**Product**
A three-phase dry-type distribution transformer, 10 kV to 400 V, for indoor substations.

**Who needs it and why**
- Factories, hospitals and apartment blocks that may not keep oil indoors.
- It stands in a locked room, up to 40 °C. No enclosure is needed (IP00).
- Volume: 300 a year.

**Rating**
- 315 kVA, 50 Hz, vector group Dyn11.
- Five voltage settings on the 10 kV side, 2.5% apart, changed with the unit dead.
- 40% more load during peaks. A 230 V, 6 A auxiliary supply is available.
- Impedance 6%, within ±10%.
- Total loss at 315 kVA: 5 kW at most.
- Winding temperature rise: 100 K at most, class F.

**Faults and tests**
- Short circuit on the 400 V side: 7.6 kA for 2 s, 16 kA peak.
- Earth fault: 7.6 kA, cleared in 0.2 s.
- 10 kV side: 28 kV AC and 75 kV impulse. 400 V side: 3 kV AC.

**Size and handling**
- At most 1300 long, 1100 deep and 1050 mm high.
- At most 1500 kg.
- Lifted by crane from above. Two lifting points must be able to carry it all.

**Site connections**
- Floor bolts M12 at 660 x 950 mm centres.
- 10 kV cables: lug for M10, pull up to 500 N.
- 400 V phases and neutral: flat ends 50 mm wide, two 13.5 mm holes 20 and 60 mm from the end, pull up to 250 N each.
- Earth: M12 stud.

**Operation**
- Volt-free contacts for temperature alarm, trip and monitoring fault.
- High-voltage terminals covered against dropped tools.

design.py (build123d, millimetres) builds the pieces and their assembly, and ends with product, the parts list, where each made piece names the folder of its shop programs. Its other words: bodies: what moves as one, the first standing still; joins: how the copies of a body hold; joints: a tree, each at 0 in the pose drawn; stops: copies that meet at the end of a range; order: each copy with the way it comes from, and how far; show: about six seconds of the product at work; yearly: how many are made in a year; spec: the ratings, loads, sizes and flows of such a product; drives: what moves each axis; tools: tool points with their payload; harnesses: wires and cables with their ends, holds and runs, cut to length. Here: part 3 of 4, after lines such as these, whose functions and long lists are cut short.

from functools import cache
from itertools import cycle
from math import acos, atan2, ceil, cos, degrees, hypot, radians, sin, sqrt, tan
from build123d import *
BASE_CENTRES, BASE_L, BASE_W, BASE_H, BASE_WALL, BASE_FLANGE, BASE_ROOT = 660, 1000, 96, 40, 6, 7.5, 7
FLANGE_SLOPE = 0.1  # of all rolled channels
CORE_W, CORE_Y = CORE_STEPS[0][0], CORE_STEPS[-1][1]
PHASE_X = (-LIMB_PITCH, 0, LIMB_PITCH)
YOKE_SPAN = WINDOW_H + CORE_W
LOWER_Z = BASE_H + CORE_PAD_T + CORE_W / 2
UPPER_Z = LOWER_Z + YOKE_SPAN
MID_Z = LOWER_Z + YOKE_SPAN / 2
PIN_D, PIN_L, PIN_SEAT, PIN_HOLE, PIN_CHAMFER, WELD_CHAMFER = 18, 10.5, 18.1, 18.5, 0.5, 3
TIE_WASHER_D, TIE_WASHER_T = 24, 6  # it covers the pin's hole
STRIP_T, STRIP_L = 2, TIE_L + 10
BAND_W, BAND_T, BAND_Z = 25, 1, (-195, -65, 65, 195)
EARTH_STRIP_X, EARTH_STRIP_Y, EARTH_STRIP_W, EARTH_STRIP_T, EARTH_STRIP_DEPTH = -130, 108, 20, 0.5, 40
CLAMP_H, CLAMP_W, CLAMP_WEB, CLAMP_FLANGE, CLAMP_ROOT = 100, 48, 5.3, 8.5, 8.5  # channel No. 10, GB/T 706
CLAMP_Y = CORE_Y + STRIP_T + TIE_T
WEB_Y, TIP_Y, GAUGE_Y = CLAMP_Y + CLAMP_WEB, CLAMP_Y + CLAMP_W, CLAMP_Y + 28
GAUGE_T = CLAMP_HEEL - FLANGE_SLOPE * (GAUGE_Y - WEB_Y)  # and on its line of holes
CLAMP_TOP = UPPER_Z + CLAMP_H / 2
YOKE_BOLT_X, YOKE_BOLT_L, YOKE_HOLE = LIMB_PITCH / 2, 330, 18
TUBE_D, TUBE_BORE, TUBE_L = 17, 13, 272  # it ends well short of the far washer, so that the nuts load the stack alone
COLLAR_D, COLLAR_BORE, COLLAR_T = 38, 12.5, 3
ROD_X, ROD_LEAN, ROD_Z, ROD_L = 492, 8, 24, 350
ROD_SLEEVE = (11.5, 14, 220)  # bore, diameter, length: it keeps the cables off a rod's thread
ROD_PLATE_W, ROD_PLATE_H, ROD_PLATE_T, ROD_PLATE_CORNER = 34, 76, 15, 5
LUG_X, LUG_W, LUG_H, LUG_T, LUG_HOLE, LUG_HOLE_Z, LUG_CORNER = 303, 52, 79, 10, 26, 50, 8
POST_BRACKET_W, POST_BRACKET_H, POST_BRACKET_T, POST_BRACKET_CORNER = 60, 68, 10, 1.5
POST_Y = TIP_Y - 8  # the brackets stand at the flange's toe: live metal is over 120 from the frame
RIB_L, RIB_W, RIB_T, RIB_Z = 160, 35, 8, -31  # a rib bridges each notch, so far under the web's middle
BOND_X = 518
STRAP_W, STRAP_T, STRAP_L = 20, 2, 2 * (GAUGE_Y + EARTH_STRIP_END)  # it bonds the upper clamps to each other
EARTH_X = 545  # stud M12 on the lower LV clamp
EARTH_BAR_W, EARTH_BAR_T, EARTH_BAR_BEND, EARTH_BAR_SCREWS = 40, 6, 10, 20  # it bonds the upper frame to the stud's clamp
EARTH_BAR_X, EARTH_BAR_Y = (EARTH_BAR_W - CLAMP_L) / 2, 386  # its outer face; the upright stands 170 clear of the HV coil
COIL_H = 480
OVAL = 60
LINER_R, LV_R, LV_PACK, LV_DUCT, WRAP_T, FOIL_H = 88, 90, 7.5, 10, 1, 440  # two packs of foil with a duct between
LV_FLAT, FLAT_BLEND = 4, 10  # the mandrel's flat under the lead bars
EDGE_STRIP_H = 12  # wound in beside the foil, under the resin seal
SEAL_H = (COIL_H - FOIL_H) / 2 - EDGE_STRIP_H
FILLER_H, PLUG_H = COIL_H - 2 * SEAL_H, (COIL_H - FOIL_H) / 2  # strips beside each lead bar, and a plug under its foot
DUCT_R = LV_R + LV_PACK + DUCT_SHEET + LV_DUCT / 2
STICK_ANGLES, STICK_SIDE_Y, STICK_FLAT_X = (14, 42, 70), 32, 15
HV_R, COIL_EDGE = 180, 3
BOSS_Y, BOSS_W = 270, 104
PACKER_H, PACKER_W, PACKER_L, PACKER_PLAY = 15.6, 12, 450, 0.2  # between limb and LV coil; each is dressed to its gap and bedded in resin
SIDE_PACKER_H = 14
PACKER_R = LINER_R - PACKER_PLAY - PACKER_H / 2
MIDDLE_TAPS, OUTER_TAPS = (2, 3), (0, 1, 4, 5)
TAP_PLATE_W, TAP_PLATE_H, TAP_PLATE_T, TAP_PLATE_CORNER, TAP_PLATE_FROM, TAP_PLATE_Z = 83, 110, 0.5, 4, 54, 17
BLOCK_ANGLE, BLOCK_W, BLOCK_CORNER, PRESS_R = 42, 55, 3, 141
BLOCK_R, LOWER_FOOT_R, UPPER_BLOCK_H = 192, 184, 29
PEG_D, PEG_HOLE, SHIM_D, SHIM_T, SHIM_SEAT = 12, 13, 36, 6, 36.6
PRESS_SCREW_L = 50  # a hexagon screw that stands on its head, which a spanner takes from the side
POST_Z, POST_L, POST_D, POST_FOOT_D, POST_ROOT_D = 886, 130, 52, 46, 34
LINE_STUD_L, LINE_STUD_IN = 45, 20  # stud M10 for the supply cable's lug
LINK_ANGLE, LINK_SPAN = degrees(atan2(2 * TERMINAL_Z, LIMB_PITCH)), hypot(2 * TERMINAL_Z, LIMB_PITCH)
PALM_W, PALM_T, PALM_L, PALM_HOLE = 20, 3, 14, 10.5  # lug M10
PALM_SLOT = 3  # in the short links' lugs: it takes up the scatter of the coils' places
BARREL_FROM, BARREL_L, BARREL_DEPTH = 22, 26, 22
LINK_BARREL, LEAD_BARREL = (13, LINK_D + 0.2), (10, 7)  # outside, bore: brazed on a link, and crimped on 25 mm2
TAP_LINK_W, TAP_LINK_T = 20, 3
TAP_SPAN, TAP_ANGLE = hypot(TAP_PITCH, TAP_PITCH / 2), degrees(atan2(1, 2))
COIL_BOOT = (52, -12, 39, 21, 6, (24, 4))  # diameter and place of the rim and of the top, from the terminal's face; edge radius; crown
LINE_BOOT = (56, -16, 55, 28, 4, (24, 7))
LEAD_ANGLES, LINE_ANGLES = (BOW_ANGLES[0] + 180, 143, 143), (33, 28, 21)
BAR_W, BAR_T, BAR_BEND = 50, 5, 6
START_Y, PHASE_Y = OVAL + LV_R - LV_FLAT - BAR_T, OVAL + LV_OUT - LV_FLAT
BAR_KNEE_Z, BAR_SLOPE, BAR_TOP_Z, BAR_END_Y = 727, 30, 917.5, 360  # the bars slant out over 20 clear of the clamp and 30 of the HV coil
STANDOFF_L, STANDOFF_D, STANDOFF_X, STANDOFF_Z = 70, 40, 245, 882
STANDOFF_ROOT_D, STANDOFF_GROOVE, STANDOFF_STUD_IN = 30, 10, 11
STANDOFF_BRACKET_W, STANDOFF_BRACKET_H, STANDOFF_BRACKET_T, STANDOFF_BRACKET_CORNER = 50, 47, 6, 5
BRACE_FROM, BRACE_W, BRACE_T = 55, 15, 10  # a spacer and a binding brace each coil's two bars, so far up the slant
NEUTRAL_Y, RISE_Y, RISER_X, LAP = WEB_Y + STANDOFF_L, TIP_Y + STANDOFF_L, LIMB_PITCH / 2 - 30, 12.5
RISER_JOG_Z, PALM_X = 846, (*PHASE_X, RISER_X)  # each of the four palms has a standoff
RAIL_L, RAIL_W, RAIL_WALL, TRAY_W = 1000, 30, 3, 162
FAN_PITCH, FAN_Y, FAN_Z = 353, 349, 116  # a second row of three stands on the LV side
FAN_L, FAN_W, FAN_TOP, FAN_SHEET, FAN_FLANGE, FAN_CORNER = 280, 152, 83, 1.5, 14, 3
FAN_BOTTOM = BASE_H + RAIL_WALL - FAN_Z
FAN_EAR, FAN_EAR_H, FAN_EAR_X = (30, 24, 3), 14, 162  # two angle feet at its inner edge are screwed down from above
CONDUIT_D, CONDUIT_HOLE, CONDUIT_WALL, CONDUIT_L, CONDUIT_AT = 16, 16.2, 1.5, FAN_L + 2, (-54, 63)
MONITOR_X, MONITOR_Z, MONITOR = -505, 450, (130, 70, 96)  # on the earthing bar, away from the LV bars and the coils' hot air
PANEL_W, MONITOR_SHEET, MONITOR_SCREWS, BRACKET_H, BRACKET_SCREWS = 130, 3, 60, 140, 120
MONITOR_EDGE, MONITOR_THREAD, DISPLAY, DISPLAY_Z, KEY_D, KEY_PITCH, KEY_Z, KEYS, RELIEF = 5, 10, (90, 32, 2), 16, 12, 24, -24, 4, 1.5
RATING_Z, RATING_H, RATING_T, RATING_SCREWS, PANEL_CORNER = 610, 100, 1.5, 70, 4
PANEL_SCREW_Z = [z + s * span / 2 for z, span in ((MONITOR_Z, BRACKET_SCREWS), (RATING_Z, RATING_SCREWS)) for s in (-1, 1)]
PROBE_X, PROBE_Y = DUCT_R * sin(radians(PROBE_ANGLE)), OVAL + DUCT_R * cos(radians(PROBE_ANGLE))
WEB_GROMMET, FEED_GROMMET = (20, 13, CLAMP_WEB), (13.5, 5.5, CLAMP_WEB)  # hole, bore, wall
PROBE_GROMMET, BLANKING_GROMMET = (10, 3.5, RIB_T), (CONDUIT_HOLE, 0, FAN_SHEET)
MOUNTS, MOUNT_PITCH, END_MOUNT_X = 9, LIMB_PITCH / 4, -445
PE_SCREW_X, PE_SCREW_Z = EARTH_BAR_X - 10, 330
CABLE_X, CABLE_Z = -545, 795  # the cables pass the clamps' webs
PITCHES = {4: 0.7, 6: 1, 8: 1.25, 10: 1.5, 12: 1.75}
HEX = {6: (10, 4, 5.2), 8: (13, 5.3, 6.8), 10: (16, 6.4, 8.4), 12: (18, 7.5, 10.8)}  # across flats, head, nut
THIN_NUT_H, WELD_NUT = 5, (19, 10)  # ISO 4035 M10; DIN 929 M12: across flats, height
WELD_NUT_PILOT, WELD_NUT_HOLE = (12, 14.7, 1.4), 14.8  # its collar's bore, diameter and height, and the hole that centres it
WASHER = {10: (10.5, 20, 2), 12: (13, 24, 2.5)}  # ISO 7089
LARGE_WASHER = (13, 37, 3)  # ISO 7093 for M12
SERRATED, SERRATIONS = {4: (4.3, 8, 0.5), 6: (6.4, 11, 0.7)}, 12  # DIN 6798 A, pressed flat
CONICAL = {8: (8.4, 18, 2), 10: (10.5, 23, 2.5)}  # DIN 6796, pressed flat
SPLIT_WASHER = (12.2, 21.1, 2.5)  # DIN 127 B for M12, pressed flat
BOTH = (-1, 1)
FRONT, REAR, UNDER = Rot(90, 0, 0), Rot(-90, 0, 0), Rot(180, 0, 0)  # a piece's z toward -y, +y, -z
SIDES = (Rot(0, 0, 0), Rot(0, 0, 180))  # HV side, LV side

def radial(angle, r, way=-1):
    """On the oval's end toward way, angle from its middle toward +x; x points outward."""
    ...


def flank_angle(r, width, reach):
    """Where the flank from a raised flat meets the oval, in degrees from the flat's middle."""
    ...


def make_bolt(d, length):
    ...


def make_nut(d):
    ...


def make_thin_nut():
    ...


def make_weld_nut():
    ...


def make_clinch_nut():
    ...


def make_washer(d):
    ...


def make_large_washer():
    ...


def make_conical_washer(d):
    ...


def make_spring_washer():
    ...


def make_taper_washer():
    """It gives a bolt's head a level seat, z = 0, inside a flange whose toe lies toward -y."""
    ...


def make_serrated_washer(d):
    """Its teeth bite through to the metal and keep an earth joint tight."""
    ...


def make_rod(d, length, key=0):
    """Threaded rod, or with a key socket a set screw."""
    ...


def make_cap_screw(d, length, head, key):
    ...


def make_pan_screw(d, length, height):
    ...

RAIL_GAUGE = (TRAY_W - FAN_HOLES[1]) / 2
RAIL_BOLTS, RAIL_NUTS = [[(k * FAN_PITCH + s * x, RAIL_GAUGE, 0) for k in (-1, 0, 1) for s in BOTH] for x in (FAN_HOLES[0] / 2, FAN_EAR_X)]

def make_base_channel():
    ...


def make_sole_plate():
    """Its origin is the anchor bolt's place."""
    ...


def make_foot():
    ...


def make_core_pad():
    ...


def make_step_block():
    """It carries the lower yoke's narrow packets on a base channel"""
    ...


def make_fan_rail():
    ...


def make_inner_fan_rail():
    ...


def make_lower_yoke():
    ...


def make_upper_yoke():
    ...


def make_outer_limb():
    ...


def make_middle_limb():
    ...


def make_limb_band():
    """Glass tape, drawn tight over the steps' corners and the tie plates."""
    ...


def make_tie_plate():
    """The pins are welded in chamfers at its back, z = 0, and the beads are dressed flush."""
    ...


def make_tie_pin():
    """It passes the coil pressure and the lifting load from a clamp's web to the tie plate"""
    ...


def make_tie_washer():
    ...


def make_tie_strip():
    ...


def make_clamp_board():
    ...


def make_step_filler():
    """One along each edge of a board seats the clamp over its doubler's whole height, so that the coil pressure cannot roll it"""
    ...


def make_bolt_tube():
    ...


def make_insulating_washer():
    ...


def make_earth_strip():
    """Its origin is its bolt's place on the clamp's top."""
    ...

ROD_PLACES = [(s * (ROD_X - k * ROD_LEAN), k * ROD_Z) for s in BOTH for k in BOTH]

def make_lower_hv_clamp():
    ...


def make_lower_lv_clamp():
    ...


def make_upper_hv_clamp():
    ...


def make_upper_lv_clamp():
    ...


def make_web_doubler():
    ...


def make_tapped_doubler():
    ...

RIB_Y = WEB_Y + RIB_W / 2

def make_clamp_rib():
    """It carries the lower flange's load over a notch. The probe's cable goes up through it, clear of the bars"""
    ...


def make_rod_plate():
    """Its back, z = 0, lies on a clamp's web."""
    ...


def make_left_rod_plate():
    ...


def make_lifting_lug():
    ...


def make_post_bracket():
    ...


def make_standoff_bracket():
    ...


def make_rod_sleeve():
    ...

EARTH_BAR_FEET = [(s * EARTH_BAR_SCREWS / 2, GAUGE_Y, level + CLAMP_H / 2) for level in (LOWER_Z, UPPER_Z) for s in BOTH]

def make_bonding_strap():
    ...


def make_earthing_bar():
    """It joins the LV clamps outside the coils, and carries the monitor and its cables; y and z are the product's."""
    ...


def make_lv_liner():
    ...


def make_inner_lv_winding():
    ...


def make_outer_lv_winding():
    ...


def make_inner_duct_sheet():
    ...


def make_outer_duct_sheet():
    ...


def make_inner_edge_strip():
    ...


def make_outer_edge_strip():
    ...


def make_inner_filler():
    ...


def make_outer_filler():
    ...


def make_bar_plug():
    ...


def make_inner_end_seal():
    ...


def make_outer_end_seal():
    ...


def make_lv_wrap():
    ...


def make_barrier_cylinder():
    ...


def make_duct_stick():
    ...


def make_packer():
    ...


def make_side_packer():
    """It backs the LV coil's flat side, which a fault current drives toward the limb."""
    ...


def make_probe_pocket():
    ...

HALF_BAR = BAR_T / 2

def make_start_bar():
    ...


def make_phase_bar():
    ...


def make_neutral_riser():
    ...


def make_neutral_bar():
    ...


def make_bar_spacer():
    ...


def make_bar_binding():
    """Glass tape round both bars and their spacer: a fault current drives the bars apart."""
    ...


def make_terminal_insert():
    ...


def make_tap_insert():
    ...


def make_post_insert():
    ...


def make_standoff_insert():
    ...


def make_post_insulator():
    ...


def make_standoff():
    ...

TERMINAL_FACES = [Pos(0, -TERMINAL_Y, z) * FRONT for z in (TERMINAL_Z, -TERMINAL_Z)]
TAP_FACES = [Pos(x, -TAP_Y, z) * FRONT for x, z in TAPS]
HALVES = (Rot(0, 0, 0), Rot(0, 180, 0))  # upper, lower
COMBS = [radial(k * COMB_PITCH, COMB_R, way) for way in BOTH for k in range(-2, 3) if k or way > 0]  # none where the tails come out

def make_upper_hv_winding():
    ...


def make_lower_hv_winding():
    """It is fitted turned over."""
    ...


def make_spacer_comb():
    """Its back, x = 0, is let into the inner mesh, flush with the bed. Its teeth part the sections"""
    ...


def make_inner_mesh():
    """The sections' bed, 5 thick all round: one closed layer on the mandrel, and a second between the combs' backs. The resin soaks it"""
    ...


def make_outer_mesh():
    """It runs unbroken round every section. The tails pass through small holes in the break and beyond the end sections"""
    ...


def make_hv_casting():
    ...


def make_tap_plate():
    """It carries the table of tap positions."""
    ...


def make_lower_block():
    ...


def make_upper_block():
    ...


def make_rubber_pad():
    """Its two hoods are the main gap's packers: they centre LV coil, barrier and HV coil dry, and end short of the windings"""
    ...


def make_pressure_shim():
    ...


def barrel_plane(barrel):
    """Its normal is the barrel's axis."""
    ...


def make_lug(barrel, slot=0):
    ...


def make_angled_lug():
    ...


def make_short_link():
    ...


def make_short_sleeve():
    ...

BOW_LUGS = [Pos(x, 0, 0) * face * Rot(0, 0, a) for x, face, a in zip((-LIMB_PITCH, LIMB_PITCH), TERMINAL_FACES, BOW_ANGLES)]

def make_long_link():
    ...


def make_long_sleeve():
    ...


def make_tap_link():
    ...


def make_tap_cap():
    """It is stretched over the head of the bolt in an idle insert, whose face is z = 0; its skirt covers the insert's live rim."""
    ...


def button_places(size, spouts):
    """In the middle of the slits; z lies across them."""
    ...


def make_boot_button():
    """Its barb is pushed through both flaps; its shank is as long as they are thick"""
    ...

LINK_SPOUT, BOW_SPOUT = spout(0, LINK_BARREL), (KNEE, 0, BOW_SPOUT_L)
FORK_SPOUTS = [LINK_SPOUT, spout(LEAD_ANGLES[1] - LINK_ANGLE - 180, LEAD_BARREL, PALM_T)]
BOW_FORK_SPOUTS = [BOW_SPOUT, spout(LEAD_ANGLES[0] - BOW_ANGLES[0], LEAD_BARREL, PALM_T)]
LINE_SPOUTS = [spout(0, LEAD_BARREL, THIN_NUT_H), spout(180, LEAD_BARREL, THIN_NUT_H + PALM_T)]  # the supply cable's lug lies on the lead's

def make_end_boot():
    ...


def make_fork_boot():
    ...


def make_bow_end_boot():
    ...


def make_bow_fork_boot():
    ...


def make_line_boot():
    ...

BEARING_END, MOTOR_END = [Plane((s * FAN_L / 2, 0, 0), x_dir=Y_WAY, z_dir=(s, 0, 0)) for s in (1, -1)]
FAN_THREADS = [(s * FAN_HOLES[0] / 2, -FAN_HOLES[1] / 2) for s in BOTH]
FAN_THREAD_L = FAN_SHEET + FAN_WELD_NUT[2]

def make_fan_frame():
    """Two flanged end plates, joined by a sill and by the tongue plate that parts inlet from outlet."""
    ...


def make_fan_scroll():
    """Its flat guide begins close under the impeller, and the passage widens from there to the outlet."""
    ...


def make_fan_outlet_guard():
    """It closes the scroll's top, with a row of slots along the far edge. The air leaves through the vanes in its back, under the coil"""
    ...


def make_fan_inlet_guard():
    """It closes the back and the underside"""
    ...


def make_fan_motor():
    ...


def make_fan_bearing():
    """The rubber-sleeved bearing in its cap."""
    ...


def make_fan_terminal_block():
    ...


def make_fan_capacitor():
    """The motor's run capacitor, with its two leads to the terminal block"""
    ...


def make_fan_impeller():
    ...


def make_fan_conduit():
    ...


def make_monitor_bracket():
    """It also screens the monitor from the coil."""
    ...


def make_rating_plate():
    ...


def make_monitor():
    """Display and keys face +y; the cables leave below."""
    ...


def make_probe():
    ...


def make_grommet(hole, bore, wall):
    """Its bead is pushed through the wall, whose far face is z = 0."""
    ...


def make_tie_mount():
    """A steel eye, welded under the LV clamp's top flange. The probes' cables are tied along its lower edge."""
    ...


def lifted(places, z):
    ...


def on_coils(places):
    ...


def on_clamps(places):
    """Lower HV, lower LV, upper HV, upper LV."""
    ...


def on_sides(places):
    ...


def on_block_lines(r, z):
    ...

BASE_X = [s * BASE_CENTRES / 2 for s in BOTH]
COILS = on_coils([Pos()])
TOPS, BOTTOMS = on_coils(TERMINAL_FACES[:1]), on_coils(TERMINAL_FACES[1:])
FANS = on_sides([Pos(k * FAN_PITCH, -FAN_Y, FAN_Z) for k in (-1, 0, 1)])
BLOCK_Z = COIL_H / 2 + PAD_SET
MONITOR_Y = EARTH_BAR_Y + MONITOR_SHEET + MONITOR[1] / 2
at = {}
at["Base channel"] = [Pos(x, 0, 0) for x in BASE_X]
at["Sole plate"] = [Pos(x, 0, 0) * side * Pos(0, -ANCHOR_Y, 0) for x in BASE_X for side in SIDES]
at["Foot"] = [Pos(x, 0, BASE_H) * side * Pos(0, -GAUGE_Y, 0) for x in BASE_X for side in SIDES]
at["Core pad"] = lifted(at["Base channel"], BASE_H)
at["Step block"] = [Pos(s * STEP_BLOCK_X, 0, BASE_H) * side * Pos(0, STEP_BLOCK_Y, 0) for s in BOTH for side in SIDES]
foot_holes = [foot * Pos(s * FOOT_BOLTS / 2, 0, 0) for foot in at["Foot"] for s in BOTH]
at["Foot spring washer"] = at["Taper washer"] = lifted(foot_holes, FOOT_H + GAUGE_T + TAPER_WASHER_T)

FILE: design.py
at["Foot bolt"] = lifted(at["Foot spring washer"], SPLIT_WASHER[2])
at["Foot nut"] = lifted([p * UNDER for p in foot_holes], BASE_WALL)

at["Lower yoke"], at["Upper yoke"] = [Pos(0, 0, LOWER_Z)], [Pos(0, 0, UPPER_Z)]
at["Outer limb"], at["Middle limb"] = on_sides(COILS[:1]), COILS[1:2]
at["Tie strip"] = on_coils(on_sides([Pos(0, -CORE_Y, 0) * FRONT]))
at["Tie plate"] = lifted(at["Tie strip"], STRIP_T)
at["Tie pin"] = [plate * Pos(0, s * YOKE_SPAN / 2, PIN_L) for plate in at["Tie plate"] for s in BOTH]
at["Limb band"] = on_coils([Pos(0, 0, z) for z in BAND_Z])
at["Clamp board"] = on_clamps([Pos(s * YOKE_BOLT_X, -CORE_Y, 0) * FRONT for s in BOTH])
at["Step filler"] = [board * turn for board in at["Clamp board"] for turn in SIDES]
clamps = on_clamps([Pos(0, -CLAMP_Y, 0)])
CLAMPS = ("Lower HV clamp", "Lower LV clamp", "Upper HV clamp", "Upper LV clamp")
at.update({name: [place] for name, place in zip(CLAMPS, clamps)})
doublers = on_clamps([Pos(s * YOKE_BOLT_X, -CLAMP_Y, 0) * REAR for s in BOTH])
at["Web doubler"], at["Tapped doubler"] = doublers[:6], [p * turn for p, turn in zip(doublers[6:], SIDES[::-1])]
at["Tie washer"] = on_clamps([Pos(x, -WEB_Y, 0) * FRONT for x in PHASE_X])
at["Tie screw"] = lifted(at["Tie washer"], TIE_WASHER_T)
yoke_axes = [Pos(s * YOKE_BOLT_X, 0, z) * FRONT for z in (LOWER_Z, UPPER_Z) for s in BOTH]
at["Bolt tube"], at["Yoke bolt"] = lifted(yoke_axes, WEB_Y - TUBE_L), lifted(yoke_axes, YOKE_BOLT_L / 2)
at["Insulating washer"] = lifted(at["Clamp board"], WEB_Y - CORE_Y)
at["Yoke washer"] = lifted(at["Insulating washer"], COLLAR_T)
at["Yoke spring washer"] = lifted(at["Yoke washer"], LARGE_WASHER[2])
at["Yoke nut"] = lifted(at["Yoke spring washer"], SPLIT_WASHER[2])
at["Left rod plate"], at["Rod plate"] = [on_clamps([Pos(s * ROD_X, -WEB_Y, 0) * FRONT]) for s in BOTH]
at["End rod"] = [Pos(x, -ROD_L / 2, level + z) * FRONT for level in (LOWER_Z, UPPER_Z) for x, z in ROD_PLACES]
at["Rod sleeve"] = lifted(at["End rod"][4:5], -(ROD_L + ROD_SLEEVE[2]) / 2)
at["Rod washer"] = on_clamps([Pos(x, -WEB_Y - ROD_PLATE_T, z) * FRONT for x, z in ROD_PLACES])
at["Rod spring washer"] = lifted(at["Rod washer"], WASHER[12][2])
at["Rod nut"] = lifted(at["Rod spring washer"], SPLIT_WASHER[2])
at["Inner rod washer"] = on_clamps([Pos(x, -CLAMP_Y, z) * REAR for x, z in ROD_PLACES])
at["Inner rod nut"] = lifted(at["Inner rod washer"], WASHER[12][2])
at["Lifting lug"] = on_sides([Pos(s * LUG_X, -CLAMP_Y, CLAMP_TOP) * FRONT for s in BOTH])
at["Post bracket"] = [Pos(x, POST_BRACKET_T - POST_Y, CLAMP_TOP) * FRONT for x in PHASE_X]
at["Standoff bracket"] = [Pos(x, TIP_Y, CLAMP_TOP) * FRONT for x in PALM_X]
at["Clamp rib"] = [Pos(x, RIB_Y, UPPER_Z + RIB_Z) for x in PHASE_X]

at["Core earth strip"] = [Pos(EARTH_STRIP_X, GAUGE_Y, CLAMP_TOP)]
at["Bonding strap"], at["Earthing bar"] = [Pos(BOND_X, 0, CLAMP_TOP)], [Pos(EARTH_BAR_X, 0, 0)]
at["Bonding washer"] = lifted(at["Core earth strip"], EARTH_STRIP_T) + [Pos(BOND_X, s * GAUGE_Y, CLAMP_TOP + STRAP_T) for s in BOTH]
at["Bonding screw"] = lifted(at["Bonding washer"], CONICAL[8][2])
at["Earthing bar washer"] = lifted([at["Earthing bar"][0] * Pos(foot) for foot in EARTH_BAR_FEET], EARTH_BAR_T)
at["Earthing bar screw"] = lifted(at["Earthing bar washer"], CONICAL[8][2])
at["Earth stud"] = [Pos(EARTH_X, CLAMP_Y, LOWER_Z) * FRONT]
at["Earth washer"] = [Pos(EARTH_X, WEB_Y + k * (WASHER[12][2] + HEX[12][2]), LOWER_Z) * REAR for k in range(2)]
at["Earth spring washer"] = lifted(at["Earth washer"][1:], WASHER[12][2])
at["Earth nut"] = lifted(at["Earth washer"][:1], WASHER[12][2]) + lifted(at["Earth spring washer"], SPLIT_WASHER[2])

sticks = [radial(s * a, DUCT_R, way) for way, angles in ((-1, STICK_ANGLES), (1, STICK_ANGLES[1:])) for a in angles for s in BOTH]
sticks += [Pos(s * DUCT_R, k * STICK_SIDE_Y, 0) for s in BOTH for k in BOTH]
sticks += [Pos(s * STICK_FLAT_X, OVAL + DUCT_R - LV_FLAT, 0) * Rot(0, 0, 90) for s in BOTH]
at["Duct stick"] = on_coils(sticks)
at.update(dict.fromkeys(["LV liner", "Inner LV winding", "Outer LV winding", "Inner duct sheet", "Outer duct sheet", "LV wrap", "Start bar", "Phase bar"], COILS))
at.update(dict.fromkeys(["Barrier cylinder", "Inner mesh", "Outer mesh", "HV casting"], COILS))
at["Inner edge strip"] = at["Outer edge strip"] = on_coils([Pos(0, 0, s * (FOIL_H + EDGE_STRIP_H) / 2) for s in BOTH])
at["Inner end seal"] = at["Outer end seal"] = on_coils([Pos(0, 0, s * (COIL_H - SEAL_H) / 2) for s in BOTH])
at["Inner filler"] = at["Outer filler"] = on_coils(HALVES)
at["Bar plug"] = on_coils([Pos(0, y, (PLUG_H - COIL_H) / 2) * REAR for y in (START_Y, PHASE_Y)])
knees = [Pos(x, START_Y + HALF_BAR, BAR_KNEE_Z) * Rot(BAR_SLOPE - 90, 0, 0) for x in PHASE_X]
at["Bar spacer"] = at["Bar binding"] = [knee * Pos(0, (BAR_T + BRACE_T) / 2, BRACE_FROM) for knee in knees]
at["Probe"] = on_coils([Pos(PROBE_X, PROBE_Y, COIL_H / 2)])
at["Probe pocket"] = [p * UNDER for p in at["Probe"]]
at["Packer"] = on_coils(on_block_lines(PACKER_R, -PACKER_L / 2))
at["Side packer"] = on_coils(on_sides([Pos(LINER_R - PACKER_PLAY - SIDE_PACKER_H / 2, s * STICK_SIDE_Y, -PACKER_L / 2) for s in BOTH]))

at["Upper HV winding"], at["Lower HV winding"], at["Spacer comb"] = on_coils(HALVES[:1]), on_coils(HALVES[1:]), on_coils(COMBS)
at["Terminal insert"], at["Tap insert"] = on_coils(TERMINAL_FACES), on_coils(TAP_FACES)
flank = Pos(-BOSS_W / 2, -BOSS_Y, 0) * Rot(0, 0, -flank_angle(HV_R, BOSS_W, BOSS_Y))
at["Tap plate"] = on_coils([flank * Pos(-TAP_PLATE_FROM, 0, TAP_PLATE_Z) * FRONT])

at["Lower block"] = on_coils(on_block_lines(PRESS_R, -BLOCK_Z))
at["Upper block"] = [p * UNDER for p in on_coils(on_block_lines(PRESS_R, BLOCK_Z))]
at["Rubber pad"] = at["Lower block"] + at["Upper block"]
at["Pressure shim"] = on_coils(on_block_lines(PRESS_R, BLOCK_Z + UPPER_BLOCK_H - SHIM_T))
at["Pressure screw"] = [p * UNDER for p in lifted(at["Pressure shim"], SHIM_T + HEX[10][1])]
at["Pressure locknut"] = [p * UNDER for p in on_coils(on_block_lines(PRESS_R, (YOKE_SPAN - CLAMP_H) / 2))]

at["Neutral bar"], at["Neutral riser"] = [Pos(0, NEUTRAL_Y + BAR_T, UPPER_Z) * FRONT], [Pos(RISER_X, 0, MID_Z)]
laps = [Pos(x + s * LAP, NEUTRAL_Y + BAR_T * (x == RISER_X), UPPER_Z + s * LAP) for x in (*PHASE_X, RISER_X) for s in BOTH]
at["Lap washer"] = lifted([p * FRONT for p in laps], BAR_T)
at["Lap bolt"] = lifted(at["Lap washer"], WASHER[10][2])
at["Lap conical washer"] = lifted([p * REAR for p in laps], BAR_T)
at["Lap nut"] = lifted(at["Lap conical washer"], CONICAL[10][2])
at["Standoff"] = [Pos(s * STANDOFF_X, WEB_Y, UPPER_Z) * REAR for s in BOTH] + [Pos(x, TIP_Y, STANDOFF_Z) * REAR for x in PALM_X]
at["Standoff insert"] = [p * end for p in at["Standoff"] for end in (UNDER, Pos(0, 0, STANDOFF_L))]
at["Standoff stud"] = lifted(at["Standoff"][:2], STANDOFF_STUD_IN)
at["Standoff washer"] = lifted(at["Standoff"], STANDOFF_L + BAR_T) + lifted([p * UNDER for p in at["Standoff"][2:]], STANDOFF_BRACKET_T)
at["Standoff bolt"] = lifted(at["Standoff washer"], CONICAL[8][2])

at["Post insulator"] = [Pos(x, -POST_Y, POST_Z) * FRONT for x in PHASE_X]
at["Post insert"] = [p * end for p in at["Post insulator"] for end in (UNDER, Pos(0, 0, POST_L))]
at["Post washer"] = lifted(at["Post insert"][::2], POST_BRACKET_T)
at["Post bolt"] = lifted(at["Post washer"], CONICAL[10][2])
lines = [p * Rot(0, 0, 180 + a) for p, a in zip(at["Post insert"][1::2], LINE_ANGLES)]
at["Line stud"] = lifted(lines, LINE_STUD_L - LINE_STUD_IN)
at["Line washer"] = lifted(lines, THIN_NUT_H + PALM_T)
at["Line jam nut"], at["Line nut"] = lines, lifted(at["Line washer"], CONICAL[10][2])
at["Yellow line boot"], at["Green line boot"], at["Red line boot"] = [[p] for p in lines]
at["Lead lug"] = lifted(lines, THIN_NUT_H) + lifted([p * Rot(0, 0, a) for p, a in zip(TOPS, LEAD_ANGLES)], PALM_T)

at["End boot"] = [p * Rot(0, 0, LINK_ANGLE) for p in BOTTOMS[:2]]
at["Fork boot"] = [p * Rot(0, 0, LINK_ANGLE + 180) for p in TOPS[1:]]
at["Link lug"] = at["End boot"] + at["Fork boot"]
mouths = [p * barrel_plane(LINK_BARREL).offset(BARREL_FROM + BARREL_L).location for p in at["End boot"]]
at["Short link"], at["Green sleeve"], at["Red sleeve"] = lifted(mouths, -BARREL_DEPTH), mouths[:1], mouths[1:]
at["Long link"] = at["Yellow sleeve"] = COILS[1:2]
at["Angled lug"] = [COILS[1] * p for p in BOW_LUGS]
at["Bow fork boot"], at["Bow end boot"] = [[p] for p in at["Angled lug"]]
BOOTS = {
    "End boot": (COIL_BOOT, [LINK_SPOUT]), "Fork boot": (COIL_BOOT, FORK_SPOUTS), "Bow end boot": (COIL_BOOT, [BOW_SPOUT]), "Bow fork boot": (COIL_BOOT, BOW_FORK_SPOUTS),
    **dict.fromkeys(["Yellow line boot", "Green line boot", "Red line boot"], (LINE_BOOT, LINE_SPOUTS)),
}
buttons = [(f"{name}-{k}", p * button) for name, shape in BOOTS.items() for k, p in enumerate(at[name], 1) for button in button_places(*shape)]
at["Boot button"] = [place for _, place in buttons]
at["Terminal washer"] = lifted(TOPS, 2 * PALM_T) + lifted(BOTTOMS, PALM_T)
at["Terminal bolt"] = lifted(at["Terminal washer"], CONICAL[10][2])
at["Tap link"] = on_coils([TAP_FACES[2] * Rot(0, 0, -TAP_ANGLE)])
at["Tap washer"] = lifted(on_coils([TAP_FACES[k] for k in MIDDLE_TAPS]), TAP_LINK_T)
at["Tap bolt"] = lifted(at["Tap washer"], CONICAL[8][2])
at["Tap cap"] = at["Idle tap bolt"] = on_coils([TAP_FACES[k] for k in OUTER_TAPS])

at["Fan rail"], at["Inner fan rail"] = [on_sides([Pos(0, -FAN_Y, BASE_H) * side * Pos(0, -TRAY_W / 2, 0)]) for side in SIDES]
at["Fan nut"] = [p * Pos(place) * UNDER for p in at["Inner fan rail"] for place in RAIL_NUTS]
at["Rail washer"] = [p * Pos(x, RAIL_GAUGE, RAIL_WALL) for p in at["Fan rail"] + at["Inner fan rail"] for x in BASE_X]
at["Rail screw"] = lifted(at["Rail washer"], SERRATED[6][2])
FAN_PARTS = ["Fan frame", "Fan scroll", "Fan outlet guard", "Fan inlet guard", "Fan motor", "Fan bearing", "Fan terminal block", "Fan capacitor", "Fan impeller"]
at.update(dict.fromkeys(FAN_PARTS, FANS))
at["Fan lock washer"] = lifted([p * UNDER for p in at["Fan nut"]], RAIL_WALL + FAN_EAR[2]) + [p * Pos(place) * UNDER for p in at["Fan rail"] for place in RAIL_BOLTS]
at["Fan screw"] = lifted(at["Fan lock washer"], SERRATED[6][2])
CONDUIT_FANS = (0, 1, 3, 4, 5)
at["Fan conduit"] = [FANS[k] * Pos(-CONDUIT_L / 2, *CONDUIT_AT) * Rot(0, 90, 0) for k in CONDUIT_FANS]
at["Blanking grommet"] = [FANS[2] * Pos(0, *CONDUIT_AT) * end.offset(-FAN_SHEET).location for end in (BEARING_END, MOTOR_END)]

at["Monitor bracket"], at["Rating plate"] = [[Pos(MONITOR_X, EARTH_BAR_Y, z) * REAR] for z in (MONITOR_Z, RATING_Z)]
at["Panel washer"] = [Pos(EARTH_BAR_X, EARTH_BAR_Y + t, z) * REAR for z, t in zip(PANEL_SCREW_Z, 2 * [MONITOR_SHEET] + 2 * [RATING_T])]
at["Panel screw"] = lifted(at["Panel washer"], SERRATED[6][2])
at["Temperature monitor"] = [Pos(MONITOR_X, MONITOR_Y, MONITOR_Z)]
at["Monitor washer"] = [Pos(MONITOR_X, EARTH_BAR_Y, MONITOR_Z + s * MONITOR_SCREWS / 2) * FRONT for s in BOTH]
at["Monitor screw"] = lifted(at["Monitor washer"], SERRATED[4][2])
at["Grommet"] = [Pos(CABLE_X, CLAMP_Y, CABLE_Z) * REAR]
at["Feed grommet"] = [Pos(CABLE_X, s * CLAMP_Y, LOWER_Z) * turn for s, turn in zip(BOTH, (FRONT, REAR))]
at["Probe grommet"] = [Pos(x + PROBE_X, PROBE_Y, UPPER_Z + RIB_Z) for x in PHASE_X]
under_flange = Pos(0, GAUGE_Y, CLAMP_TOP - GAUGE_T) * Rot(degrees(atan2(FLANGE_SLOPE, 1)), 0, 0) * REAR
at["Tie mount"] = [Pos(x, 0, 0) * under_flange for x in (*[PHASE_X[0] + k * MOUNT_PITCH for k in range(MOUNTS)], END_MOUNT_X)]
at["PE washer"] = [Pos(PE_SCREW_X, EARTH_BAR_Y, PE_SCREW_Z) * REAR]

at["PE screw"] = lifted(at["PE washer"], SERRATED[6][2])


def placed(name, piece):
    return [place * piece for place in at[name]]


if __name__ == "__main__":
    assembly = Compound(children=[
        *placed("Base channel", make_base_channel()),  # Base channel
        *placed("Sole plate", make_sole_plate()),  # Sole plate
        *placed("Foot", make_foot()),  # Foot
        *placed("Core pad", make_core_pad()),  # Core pad
        *placed("Step block", make_step_block()),  # Step block
        *placed("Taper washer", make_taper_washer()),  # Taper washer
        *placed("Foot bolt", make_bolt(12, 65)),  # Foot bolt
        *placed("Foot spring washer", make_spring_washer()),  # Foot spring washer
        *placed("Foot nut", make_weld_nut()),  # Foot nut
        *placed("Lower yoke", make_lower_yoke()),  # Lower yoke
        *placed("Upper yoke", make_upper_yoke()),  # Upper yoke
        *placed("Outer limb", make_outer_limb()),  # Outer limb
        *placed("Middle limb", make_middle_limb()),  # Middle limb
        *placed("Tie strip", make_tie_strip()),  # Tie strip
        *placed("Tie plate", make_tie_plate()),  # Tie plate
        *placed("Tie pin", make_tie_pin()),  # Tie pin
        *placed("Limb band", make_limb_band()),  # Limb band
        *placed("Clamp board", make_clamp_board()),  # Clamp board
        *placed("Step filler", make_step_filler()),  # Step filler
        *placed("Lower HV clamp", make_lower_hv_clamp()),  # Lower HV clamp
        *placed("Lower LV clamp", make_lower_lv_clamp()),  # Lower LV clamp
        *placed("Upper HV clamp", make_upper_hv_clamp()),  # Upper HV clamp
        *placed("Upper LV clamp", make_upper_lv_clamp()),  # Upper LV clamp
        *placed("Web doubler", make_web_doubler()),  # Web doubler
        *placed("Tapped doubler", make_tapped_doubler()),  # Tapped doubler
        *placed("Tie washer", make_tie_washer()),  # Tie washer
        *placed("Tie screw", make_cap_screw(8, 16, 13, 6)),  # Tie screw
        *placed("Bolt tube", make_bolt_tube()),  # Bolt tube
        *placed("Yoke bolt", make_rod(12, YOKE_BOLT_L)),  # Yoke bolt
        *placed("Insulating washer", make_insulating_washer()),  # Insulating washer
        *placed("Yoke washer", make_large_washer()),  # Yoke washer
        *placed("Yoke spring washer", make_spring_washer()),  # Yoke spring washer
        *placed("Yoke nut", make_nut(12)),  # Yoke nut
        *placed("Rod plate", make_rod_plate()),  # Rod plate
        *placed("Left rod plate", make_left_rod_plate()),  # Left rod plate
        *placed("End rod", make_rod(12, ROD_L)),  # End rod
        *placed("Rod sleeve", make_rod_sleeve()),  # Rod sleeve
        *placed("Rod washer", make_washer(12)),  # Rod washer
        *placed("Rod spring washer", make_spring_washer()),  # Rod spring washer
        *placed("Rod nut", make_nut(12)),  # Rod nut
        *placed("Inner rod washer", make_washer(12)),  # Inner rod washer
        *placed("Inner rod nut", make_nut(12)),  # Inner rod nut
        *placed("Lifting lug", make_lifting_lug()),  # Lifting lug
        *placed("Post bracket", make_post_bracket()),  # Post bracket
        *placed("Standoff bracket", make_standoff_bracket()),  # Standoff bracket
        *placed("Clamp rib", make_clamp_rib()),  # Clamp rib
        *placed("Core earth strip", make_earth_strip()),  # Core earth strip
        *placed("Bonding strap", make_bonding_strap()),  # Bonding strap
        *placed("Bonding washer", make_conical_washer(8)),  # Bonding washer
        *placed("Bonding screw", make_bolt(8, 12)),  # Bonding screw
        *placed("Earthing bar", make_earthing_bar()),  # Earthing bar
        *placed("Earthing bar washer", make_conical_washer(8)),  # Earthing bar washer
        *placed("Earthing bar screw", make_bolt(8, 16)),  # Earthing bar screw
        *placed("Earth stud", make_bolt(12, 45)),  # Earth stud
        *placed("Earth washer", make_washer(12)),  # Earth washer
        *placed("Earth spring washer", make_spring_washer()),  # Earth spring washer
        *placed("Earth nut", make_nut(12)),  # Earth nut
        *placed("Duct stick", make_duct_stick()),  # Duct stick
        *placed("LV liner", make_lv_liner()),  # LV liner
        *placed("Inner LV winding", make_inner_lv_winding()),  # Inner LV winding
        *placed("Outer LV winding", make_outer_lv_winding()),  # Outer LV winding
        *placed("Inner duct sheet", make_inner_duct_sheet()),  # Inner duct sheet
        *placed("Outer duct sheet", make_outer_duct_sheet()),  # Outer duct sheet
        *placed("LV wrap", make_lv_wrap()),  # LV wrap
        *placed("Start bar", make_start_bar()),  # Start bar
        *placed("Phase bar", make_phase_bar()),  # Phase bar
        *placed("Bar spacer", make_bar_spacer()),  # Bar spacer
        *placed("Bar binding", make_bar_binding()),  # Bar binding
        *placed("Barrier cylinder", make_barrier_cylinder()),  # Barrier cylinder
        *placed("HV casting", make_hv_casting()),  # HV casting
        *placed("Inner edge strip", make_inner_edge_strip()),  # Inner edge strip
        *placed("Outer edge strip", make_outer_edge_strip()),  # Outer edge strip
        *placed("Inner filler", make_inner_filler()),  # Inner filler
        *placed("Outer filler", make_outer_filler()),  # Outer filler
        *placed("Bar plug", make_bar_plug()),  # Bar plug
        *placed("Inner end seal", make_inner_end_seal()),  # Inner end seal
        *placed("Outer end seal", make_outer_end_seal()),  # Outer end seal
        *placed("Probe", make_probe()),  # Probe
        *placed("Probe pocket", make_probe_pocket()),  # Probe pocket
        *placed("Packer", make_packer()),  # Packer
        *placed("Side packer", make_side_packer()),  # Side packer
        *placed("Upper HV winding", make_upper_hv_winding()),  # Upper HV winding
        *placed("Lower HV winding", make_lower_hv_winding()),  # Lower HV winding
        *placed("Spacer comb", make_spacer_comb()),  # Spacer comb
        *placed("Inner mesh", make_inner_mesh()),  # Inner mesh
        *placed("Outer mesh", make_outer_mesh()),  # Outer mesh
        *placed("Terminal insert", make_terminal_insert()),  # Terminal insert
        *placed("Tap insert", make_tap_insert()),  # Tap insert
        *placed("Tap plate", make_tap_plate()),  # Tap plate
        *placed("Lower block", make_lower_block()),  # Lower block
        *placed("Upper block", make_upper_block()),  # Upper block
        *placed("Rubber pad", make_rubber_pad()),  # Rubber pad
        *placed("Pressure shim", make_pressure_shim()),  # Pressure shim
        *placed("Pressure screw", make_bolt(10, PRESS_SCREW_L)),  # Pressure screw
        *placed("Pressure locknut", make_thin_nut()),  # Pressure locknut
        *placed("Neutral bar", make_neutral_bar()),  # Neutral bar
        *placed("Neutral riser", make_neutral_riser()),  # Neutral riser
        *placed("Lap washer", make_washer(10)),  # Lap washer
        *placed("Lap bolt", make_bolt(10, 25)),  # Lap bolt
        *placed("Lap conical washer", make_conical_washer(10)),  # Lap conical washer
        *placed("Lap nut", make_nut(10)),  # Lap nut
        *placed("Standoff", make_standoff()),  # Standoff
        *placed("Standoff insert", make_standoff_insert()),  # Standoff insert
        *placed("Standoff stud", make_rod(8, 20, key=4)),  # Standoff stud
        *placed("Standoff washer", make_conical_washer(8)),  # Standoff washer
        *placed("Standoff bolt", make_bolt(8, 20)),  # Standoff bolt
        *placed("Post insulator", make_post_insulator()),  # Post insulator
        *placed("Post insert", make_post_insert()),  # Post insert
        *placed("Post washer", make_conical_washer(10)),  # Post washer
        *placed("Post bolt", make_bolt(10, 30)),  # Post bolt
        *placed("Line stud", make_rod(10, LINE_STUD_L)),  # Line stud
        *placed("Line jam nut", make_thin_nut()),  # Line jam nut
        *placed("Line washer", make_conical_washer(10)),  # Line washer
        *placed("Line nut", make_nut(10)),  # Line nut
        *placed("Yellow line boot", make_line_boot()),  # Yellow line boot
        *placed("Green line boot", make_line_boot()),  # Green line boot
        *placed("Red line boot", make_line_boot()),  # Red line boot
        *placed("Lead lug", make_lug(LEAD_BARREL)),  # Lead lug
        *placed("End boot", make_end_boot()),  # End boot
        *placed("Fork boot", make_fork_boot()),  # Fork boot
        *placed("Link lug", make_lug(LINK_BARREL, PALM_SLOT)),  # Link lug
        *placed("Short link", make_short_link()),  # Short link
        *placed("Green sleeve", make_short_sleeve()),  # Green sleeve
        *placed("Red sleeve", make_short_sleeve()),  # Red sleeve
        *placed("Long link", make_long_link()),  # Long link
        *placed("Yellow sleeve", make_long_sleeve()),  # Yellow sleeve
        *placed("Angled lug", make_angled_lug()),  # Angled lug
        *placed("Bow fork boot", make_bow_fork_boot()),  # Bow fork boot
        *placed("Bow end boot", make_bow_end_boot()),  # Bow end boot
        *placed("Boot button", make_boot_button()),  # Boot button
        *placed("Terminal washer", make_conical_washer(10)),  # Terminal washer
        *placed("Terminal bolt", make_bolt(10, 25)),  # Terminal bolt
        *placed("Tap link", make_tap_link()),  # Tap link
        *placed("Tap washer", make_conical_washer(8)),  # Tap washer
        *placed("Tap bolt", make_bolt(8, 16)),  # Tap bolt
        *placed("Idle tap bolt", make_bolt(8, 10)),  # Idle tap bolt
        *placed("Tap cap", make_tap_cap()),  # Tap cap
        *placed("Fan rail", make_fan_rail()),  # Fan rail
        *placed("Inner fan rail", make_inner_fan_rail()),  # Inner fan rail
        *placed("Fan nut", make_clinch_nut()),  # Fan nut
        *placed("Rail washer", make_serrated_washer(6)),  # Rail washer
        *placed("Rail screw", make_bolt(6, 12)),  # Rail screw
        *placed("Fan frame", make_fan_frame()),  # Fan frame
        *placed("Fan scroll", make_fan_scroll()),  # Fan scroll
        *placed("Fan outlet guard", make_fan_outlet_guard()),  # Fan outlet guard
        *placed("Fan inlet guard", make_fan_inlet_guard()),  # Fan inlet guard
        *placed("Fan motor", make_fan_motor()),  # Fan motor
        *placed("Fan bearing", make_fan_bearing()),  # Fan bearing
        *placed("Fan terminal block", make_fan_terminal_block()),  # Fan terminal block
        *placed("Fan capacitor", make_fan_capacitor()),  # Fan capacitor
        *placed("Fan impeller", make_fan_impeller()),  # Fan impeller
        *placed("Fan lock washer", make_serrated_washer(6)),  # Fan lock washer
        *placed("Fan screw", make_bolt(6, 12)),  # Fan screw
        *placed("Fan conduit", make_fan_conduit()),  # Fan conduit
        *placed("Monitor bracket", make_monitor_bracket()),  # Monitor bracket
        *placed("Rating plate", make_rating_plate()),  # Rating plate
        *placed("Panel washer", make_serrated_washer(6)),  # Panel washer
        *placed("Panel screw", make_bolt(6, 12)),  # Panel screw
        *placed("Temperature monitor", make_monitor()),  # Temperature monitor
        *placed("Monitor washer", make_serrated_washer(4)),  # Monitor washer
        *placed("Monitor screw", make_pan_screw(4, 12, 3.1)),  # Monitor screw
        *placed("PE washer", make_serrated_washer(6)),  # PE washer
        *placed("PE screw", make_bolt(6, 8)),  # PE screw
        *placed("Grommet", make_grommet(*WEB_GROMMET)),  # Grommet
        *placed("Feed grommet", make_grommet(*FEED_GROMMET)),  # Feed grommet
        *placed("Probe grommet", make_grommet(*PROBE_GROMMET)),  # Probe grommet
        *placed("Blanking grommet", make_grommet(*BLANKING_GROMMET)),  # Blanking grommet
        *placed("Tie mount", make_tie_mount()),  # Tie mount
    ])


# ================================================================ product
def every(*names):
    return [f"{name}-{k + 1}" for name in names for k in range(len(at[name]))]


def share(name, k, of=3):
    """The k-th of so many even shares of a piece's copies: a phase's, a side's or a clamp's."""
    count = len(at[name]) // of
    return every(name)[k * count:(k + 1) * count]


def made(material, finish, *names, folder=None):
    return {name: {"folder": folder or name.lower().replace(" ", "_"), "material": material, "finish": finish} for name in names}


def bought(article, *names, **more):
    return {name: {"bought": article, **more} for name in names}


def tapped(d, start, end):
    return {"male": False, "d": d, "pitch": PITCHES[d], "from": list(start), "to": list(end)}


def point(place, *local):
    return [round(v, 3) for v in (place * Pos(*local)).position]


def way(place, *local):
    return [round(v, 5) for v in (place * Pos(*local)).position - place.position]


BLUE, RED, BROWN, GLASS = "#0f6fc6 paint", "#d3141c plastic", "#93241f plastic", "#d8c878 plastic"
YELLOW, GREEN = "#f6e312 plastic", "#2fc4b4 plastic"
FAN = "cross-flow fan 110 x 280, 230 V 80 W 2800 rpm 600 m3/h, capacitor motor with thermal cut-out"

pieces = {
    **made("mild steel S235", BLUE, "Base channel", "Sole plate", "Foot", "Rod plate", "Left rod plate"),
    **made("structural steel S355", BLUE, *CLAMPS, "Web doubler", "Tapped doubler", "Clamp rib", "Tie plate", "Tie pin", "Lifting lug"),
    **made("mild steel S235", BLUE, "Tie washer", "Post bracket", "Standoff bracket", "Monitor bracket", "Tie mount"),
    **made("mild steel S235", "#0488d0 paint", "Fan rail", "Inner fan rail"),
    **made("grain-oriented electrical steel", "#202226 paint", "Lower yoke", "Upper yoke", "Outer limb", "Middle limb"),
    **made("G10 laminate", GLASS, "Core pad", "Step block", "Tie strip", "Clamp board", "Bar spacer", "Bar plug"),
    **made("GPO-3 laminate", "white plastic", "Insulating washer"),
    **made("filament-wound GRP", GLASS, "Bolt tube", "Probe pocket"),
    **made("pultruded GRP", "#e6e2cf plastic", "Duct stick", "Packer", "Side packer", "Inner filler", "Outer filler", "Step filler"),
    **made("insulation winding", GLASS, "Limb band", "LV liner", "Inner duct sheet", "Outer duct sheet", "Bar binding"),
    **made("insulation winding", "#eeeadc plastic", "Inner edge strip", "Outer edge strip", "Outer mesh"),
    **made("insulation winding", RED, "Inner mesh"),  # soaked with the coil's resin
    **made("insulation winding", BROWN, "LV wrap", "Barrier cylinder"),
    **made("copper winding", "copper", "Inner LV winding", "Outer LV winding", "Upper HV winding", "Lower HV winding"),
    **made("copper ETP", "tin", "Start bar", "Phase bar", "Neutral bar", "Neutral riser", "Core earth strip", "Bonding strap", "Tap link", "Short link", "Long link"),
    **made("brass C360", "brass", "Terminal insert", "Tap insert", "Post insert", "Standoff insert"),
    **made("cast epoxy", RED, "HV casting"),
    **made("cast epoxy", BROWN, "Spacer comb", "Inner end seal", "Outer end seal", "Lower block", "Upper block", "Post insulator", "Standoff"),
    **made("silicone", "#a8382c rubber", "Rubber pad"),
    **made("mild steel S235", "zinc steel", "Pressure shim", "Earthing bar"),
    **made("silicone HTV", YELLOW, "End boot", "Fork boot", "Bow end boot", "Bow fork boot"),
    **made("silicone HTV", YELLOW, "Yellow line boot", folder="line_boot"),
    **made("silicone HTV", GREEN, "Green line boot", folder="line_boot"),
    **made("silicone HTV", "#e23a52 plastic", "Red line boot", folder="line_boot"),
    **made("silicone HTV", "#e8242e plastic", "Tap cap"),
    **made("polyester film", "#ecdc55 plastic", "Tap plate"),
    **made("stainless steel 304", "stainless steel", "Rating plate"),
    **made("PVC", "white plastic", "Fan conduit"),
    **bought("ISO4017 M12x65", "Foot bolt"),
    **bought("ISO4017 M12x45", "Earth stud"),
    **bought("ISO4017 M10x30", "Post bolt"),
    **bought("ISO4017 M10x25", "Lap bolt", "Terminal bolt"),
    **bought("ISO4017 M8x20", "Standoff bolt"),
    **bought("ISO4017 M8x16", "Tap bolt", "Earthing bar screw"),
    **bought("ISO4017 M8x12", "Bonding screw"),
    **bought("ISO4017 M8x10", "Idle tap bolt"),
    **bought("ISO4017 M6x12", "Rail screw", "Fan screw", "Panel screw"),
    **bought("ISO4017 M6x8", "PE screw"),  # its tip ends at the earthing bar's back, where the control cables run
    **bought("ISO4762 M8x16", "Tie screw", finish="zinc steel"),  # set with threadlocker
    **bought("ISO7045 M4x12", "Monitor screw"),
    **bought(f"ISO4017 M10x{PRESS_SCREW_L}", "Pressure screw"),
    **bought("ISO4026 M8x20", "Standoff stud"),  # set with threadlocker
    **bought(f"ROD M12x{YOKE_BOLT_L}", "Yoke bolt"),  # class 8.8
    **bought(f"ROD M12x{ROD_L}", "End rod"),  # class 8.8
    **bought(f"ROD M10x{LINE_STUD_L}", "Line stud"),
    **bought("ISO4032 M12", "Yoke nut", "Rod nut", "Inner rod nut", "Earth nut"),
    **bought("ISO4032 M10", "Lap nut", "Line nut"),
    **bought("ISO4035 M10", "Pressure locknut", "Line jam nut"),
    **bought("hexagon weld nut DIN 929 M12, unplated", "Foot nut", material="mild steel S235", finish=BLUE, grams=14, threads=[tapped(12, (0, 0, -WELD_NUT_PILOT[2]), (0, 0, WELD_NUT[1]))]),
    **bought("CLINCH M6", "Fan nut"),
    **bought("ISO7089 M12", "Rod washer", "Inner rod washer", "Earth washer"),
    **bought("large washer ISO 7093-1 12", "Yoke washer", material="mild steel S235", finish="zinc steel", grams=22),
    **bought("ISO7089 M10", "Lap washer"),
    **bought("split lock washer DIN 127 B 12", "Foot spring washer", "Yoke spring washer", "Rod spring washer", "Earth spring washer", material="spring steel", finish="zinc steel", grams=3.8),
    **bought("square taper washer for channels GB/T 853 12", "Taper washer", material="mild steel S235", finish="zinc steel", grams=17),
    **bought("serrated lock washer DIN 6798 A 4.3", "Monitor washer", material="spring steel", finish="zinc steel", grams=0.1),
    **bought("serrated lock washer DIN 6798 A 6.4", "Rail washer", "Panel washer", "PE washer", "Fan lock washer", material="spring steel", finish="zinc steel", grams=0.3),
    **bought("conical spring washer DIN 6796 10", "Lap conical washer", "Post washer", "Line washer", "Terminal washer", material="spring steel", finish="zinc steel", grams=6.5),
    **bought("conical spring washer DIN 6796 8", "Bonding washer", "Earthing bar washer", "Standoff washer", "Tap washer", material="spring steel", finish="zinc steel", grams=3),
    **bought("crimp lug 25 mm2 M10, tinned", "Lead lug", material="copper", finish="tin", grams=22),
    **bought("tubular lug 50 mm2 M10, slotted palm", "Link lug", material="copper", finish="tin", grams=30),  # tinned with its link
    **bought("angled tubular lug 50 mm2 M10", "Angled lug", material="copper", finish="tin", grams=30),
    **bought("heat-shrink bus tubing 10 kV 25/8, yellow", "Yellow sleeve", material="rubber EPDM", finish="#f3e860 plastic", grams=100),
    **bought("heat-shrink bus tubing 10 kV 25/8, green", "Green sleeve", material="rubber EPDM", finish=GREEN, grams=45),
    **bought("heat-shrink bus tubing 10 kV 25/8, red", "Red sleeve", material="rubber EPDM", finish="#d8484a plastic", grams=45),
    **bought("heat-shrink tubing 18/6, black", "Rod sleeve", material="rubber EPDM", finish="black rubber", grams=12),
    **bought("barbed button 3 x 4 for busbar boots, hard silicone", "Boot button", material="silicone", finish="white plastic", grams=0.15),
    **bought(FAN, "Fan frame", material="galvanised steel DX51D", finish="zinc steel", grams=900,
             threads=[tapped(6, (x, y, FAN_BOTTOM), (x, y, FAN_BOTTOM + FAN_THREAD_L)) for x, y in FAN_THREADS]),
    **bought(FAN, "Fan scroll", material="aluminium 6063-T6", finish="#e2e5e9 paint", grams=420),
    **bought(FAN, "Fan outlet guard", material="aluminium 5052-H32", finish="#9cc8e6 paint", grams=90),
    **bought(FAN, "Fan inlet guard", material="galvanised steel DX51D", finish="zinc steel", grams=115),
    **bought(FAN, "Fan motor", material="steel DC01", finish="#cfd2d6 paint", grams=900),
    **bought(FAN, "Fan bearing", material="steel DC01", finish="zinc steel", grams=60),
    **bought(FAN, "Fan terminal block", material="PA6 V0", finish="black plastic", grams=25),
    **bought(FAN, "Fan capacitor", material="ABS V0", finish="black plastic", grams=18),
    **bought(FAN, "Fan impeller", material="aluminium 5052-H32", finish="aluminium", grams=320),
    **bought("winding temperature monitor 230 V 8 W, three Pt100 inputs, two fan relays fused 2 A, volt-free alarm, trip and fault contacts", "Temperature monitor",
             material="ABS V0", finish="light grey plastic", grams=600, threads=[tapped(4, *[(0, y - MONITOR[1] / 2, s * MONITOR_SCREWS / 2) for y in (0, MONITOR_THREAD)]) for s in BOTH]),
    **bought("Pt100 temperature probe 5 x 60, three-wire", "Probe", material="stainless steel 304", finish="stainless steel", grams=10),
    **bought("rubber grommet for a hole of 20 in 5 to 6 mm, bore 13", "Grommet", material="rubber EPDM", finish="black rubber", grams=3),
    **bought("rubber grommet for a hole of 13.5 in 5 to 6 mm, bore 5.5", "Feed grommet", material="rubber EPDM", finish="black rubber", grams=1.5),
    **bought("split silicone grommet for a hole of 10 in 8 mm, bore 3.5", "Probe grommet", material="silicone", finish="black rubber", grams=1),  # drawn without its slit
    **bought("rubber blanking grommet for a hole of 16 in 1.5 mm", "Blanking grommet", material="rubber EPDM", finish="black rubber", grams=1.5),
}


def joined(kind, ones, others):
    """Each of ones to its even share of others."""
    count = len(others) // len(ones)
    return [[other, ones[k // count], kind] for k, other in enumerate(others)]


LIMBS = ["Outer limb-1", "Middle limb-1", "Outer limb-2"]
TUBE_COLLARS = share("Insulating washer", 0, 4) + share("Insulating washer", 2, 4)
HV_HALVES, INSERTS = ("Upper HV winding", "Lower HV winding"), ("Terminal insert", "Tap insert")
joins = [
    *[j for name in ("Sole plate", "Foot") for j in joined("weld", every("Base channel"), every(name))],  # MAG fillets
    *joined("weld", every("Base channel"), every("Foot nut")),  # projection-welded
    *joined("weld", every("Upper HV clamp"), share("Lifting lug", 0, 2) + every("Post bracket")),
    *joined("weld", every("Upper LV clamp"), share("Lifting lug", 1, 2) + every("Standoff bracket", "Clamp rib", "Tie mount")),
    *joined("weld", every(*CLAMPS), every("Web doubler", "Tapped doubler")),
    *joined("weld", every("Tie plate"), every("Tie pin")),  # TIG, from the plate's back
    *[j for name in ("Tie strip", "Limb band") for j in joined("glue", LIMBS, every(name))],  # laid in the core's wet varnish; resin-rich tape, cured
    *joined("glue", TUBE_COLLARS, every("Bolt tube")),  # epoxy: together they are a flanged bush
    *joined("glue", every("Clamp board"), every("Step filler")),  # epoxy paste: it sets once the clamps are drawn up, and so takes up the packets' scatter
    *joined("weld", every("Inner LV winding", "Outer LV winding"), every("Start bar", "Phase bar")),  # TIG, along the foil's ends
    *[j for name in ("LV liner", "Inner duct sheet", "Inner edge strip") for j in joined("glue", every("Inner LV winding"), every(name))],  # prepreg, cured with the coil
    *[j for name in ("Outer duct sheet", "LV wrap", "Outer edge strip") for j in joined("glue", every("Outer LV winding"), every(name))],
    *[j for name in ("Inner duct sheet", "Outer duct sheet") for j in joined("glue", every(name), every("Duct stick"))],
    *joined("glue", every("Inner duct sheet"), every("Probe pocket")),
    *joined("glue", every("LV liner", "LV wrap"), every("Inner filler", "Outer filler")),  # fillers and plugs are bedded in epoxy paste
    *joined("glue", every("LV liner", "LV wrap"), every("Bar plug")[::2] + every("Bar plug")[1::2]),
    *joined("glue", every("Inner mesh"), every("Spacer comb")),
    *joined("glue", every("Inner edge strip", "Outer edge strip"), every("Inner end seal", "Outer end seal")),
    *[j for lead in ("Start bar", "Phase bar") for name in ("Bar spacer", "Bar binding") for j in joined("glue", every(lead), every(name))],
    # The tails are brazed into the inserts by torch, in a chill clamp, clear of the pack
    *[[share(half, k)[0], copy, "solder"] for k in range(3) for name in INSERTS for copy, half in zip(share(name, k), cycle(HV_HALVES))],
    # The resin is cast round windings and inserts
    *[[casting, inner, "overmould"] for k, casting in enumerate(every("HV casting")) for name in (*HV_HALVES, *INSERTS, "Spacer comb", "Inner mesh", "Outer mesh") for inner in share(name, k)],
    *[[body, inner, "overmould"] for name, held in (("Post insulator", "Post insert"), ("Standoff", "Standoff insert")) for inner, body, _ in joined("", every(name), every(held))],
    *joined("glue", every("HV casting"), every("Tap plate")),
    *[j for name in ("Core pad", "Step block") for j in joined("glue", every("Base channel"), every(name))],
    *joined("glue", every("LV liner"), every("Packer")),  # driven in wet with resin
    *joined("glue", every("LV liner"), every("Side packer")),
    *joined("glue", every("Probe pocket"), every("Probe")),  # a dab of sealant
    *[[f"Link lug-{k + end}", f"Short link-{k}", "solder"] for k in (1, 2) for end in (0, 2)],  # the lugs are brazed on the tubes by torch
    *joined("solder", every("Long link"), every("Angled lug")),
    *joined("press", every("Short link", "Long link"), every("Green sleeve", "Red sleeve", "Yellow sleeve")),  # shrunk on with heat
    ["Rod sleeve-1", "End rod-5", "press"],  # shrunk on with heat
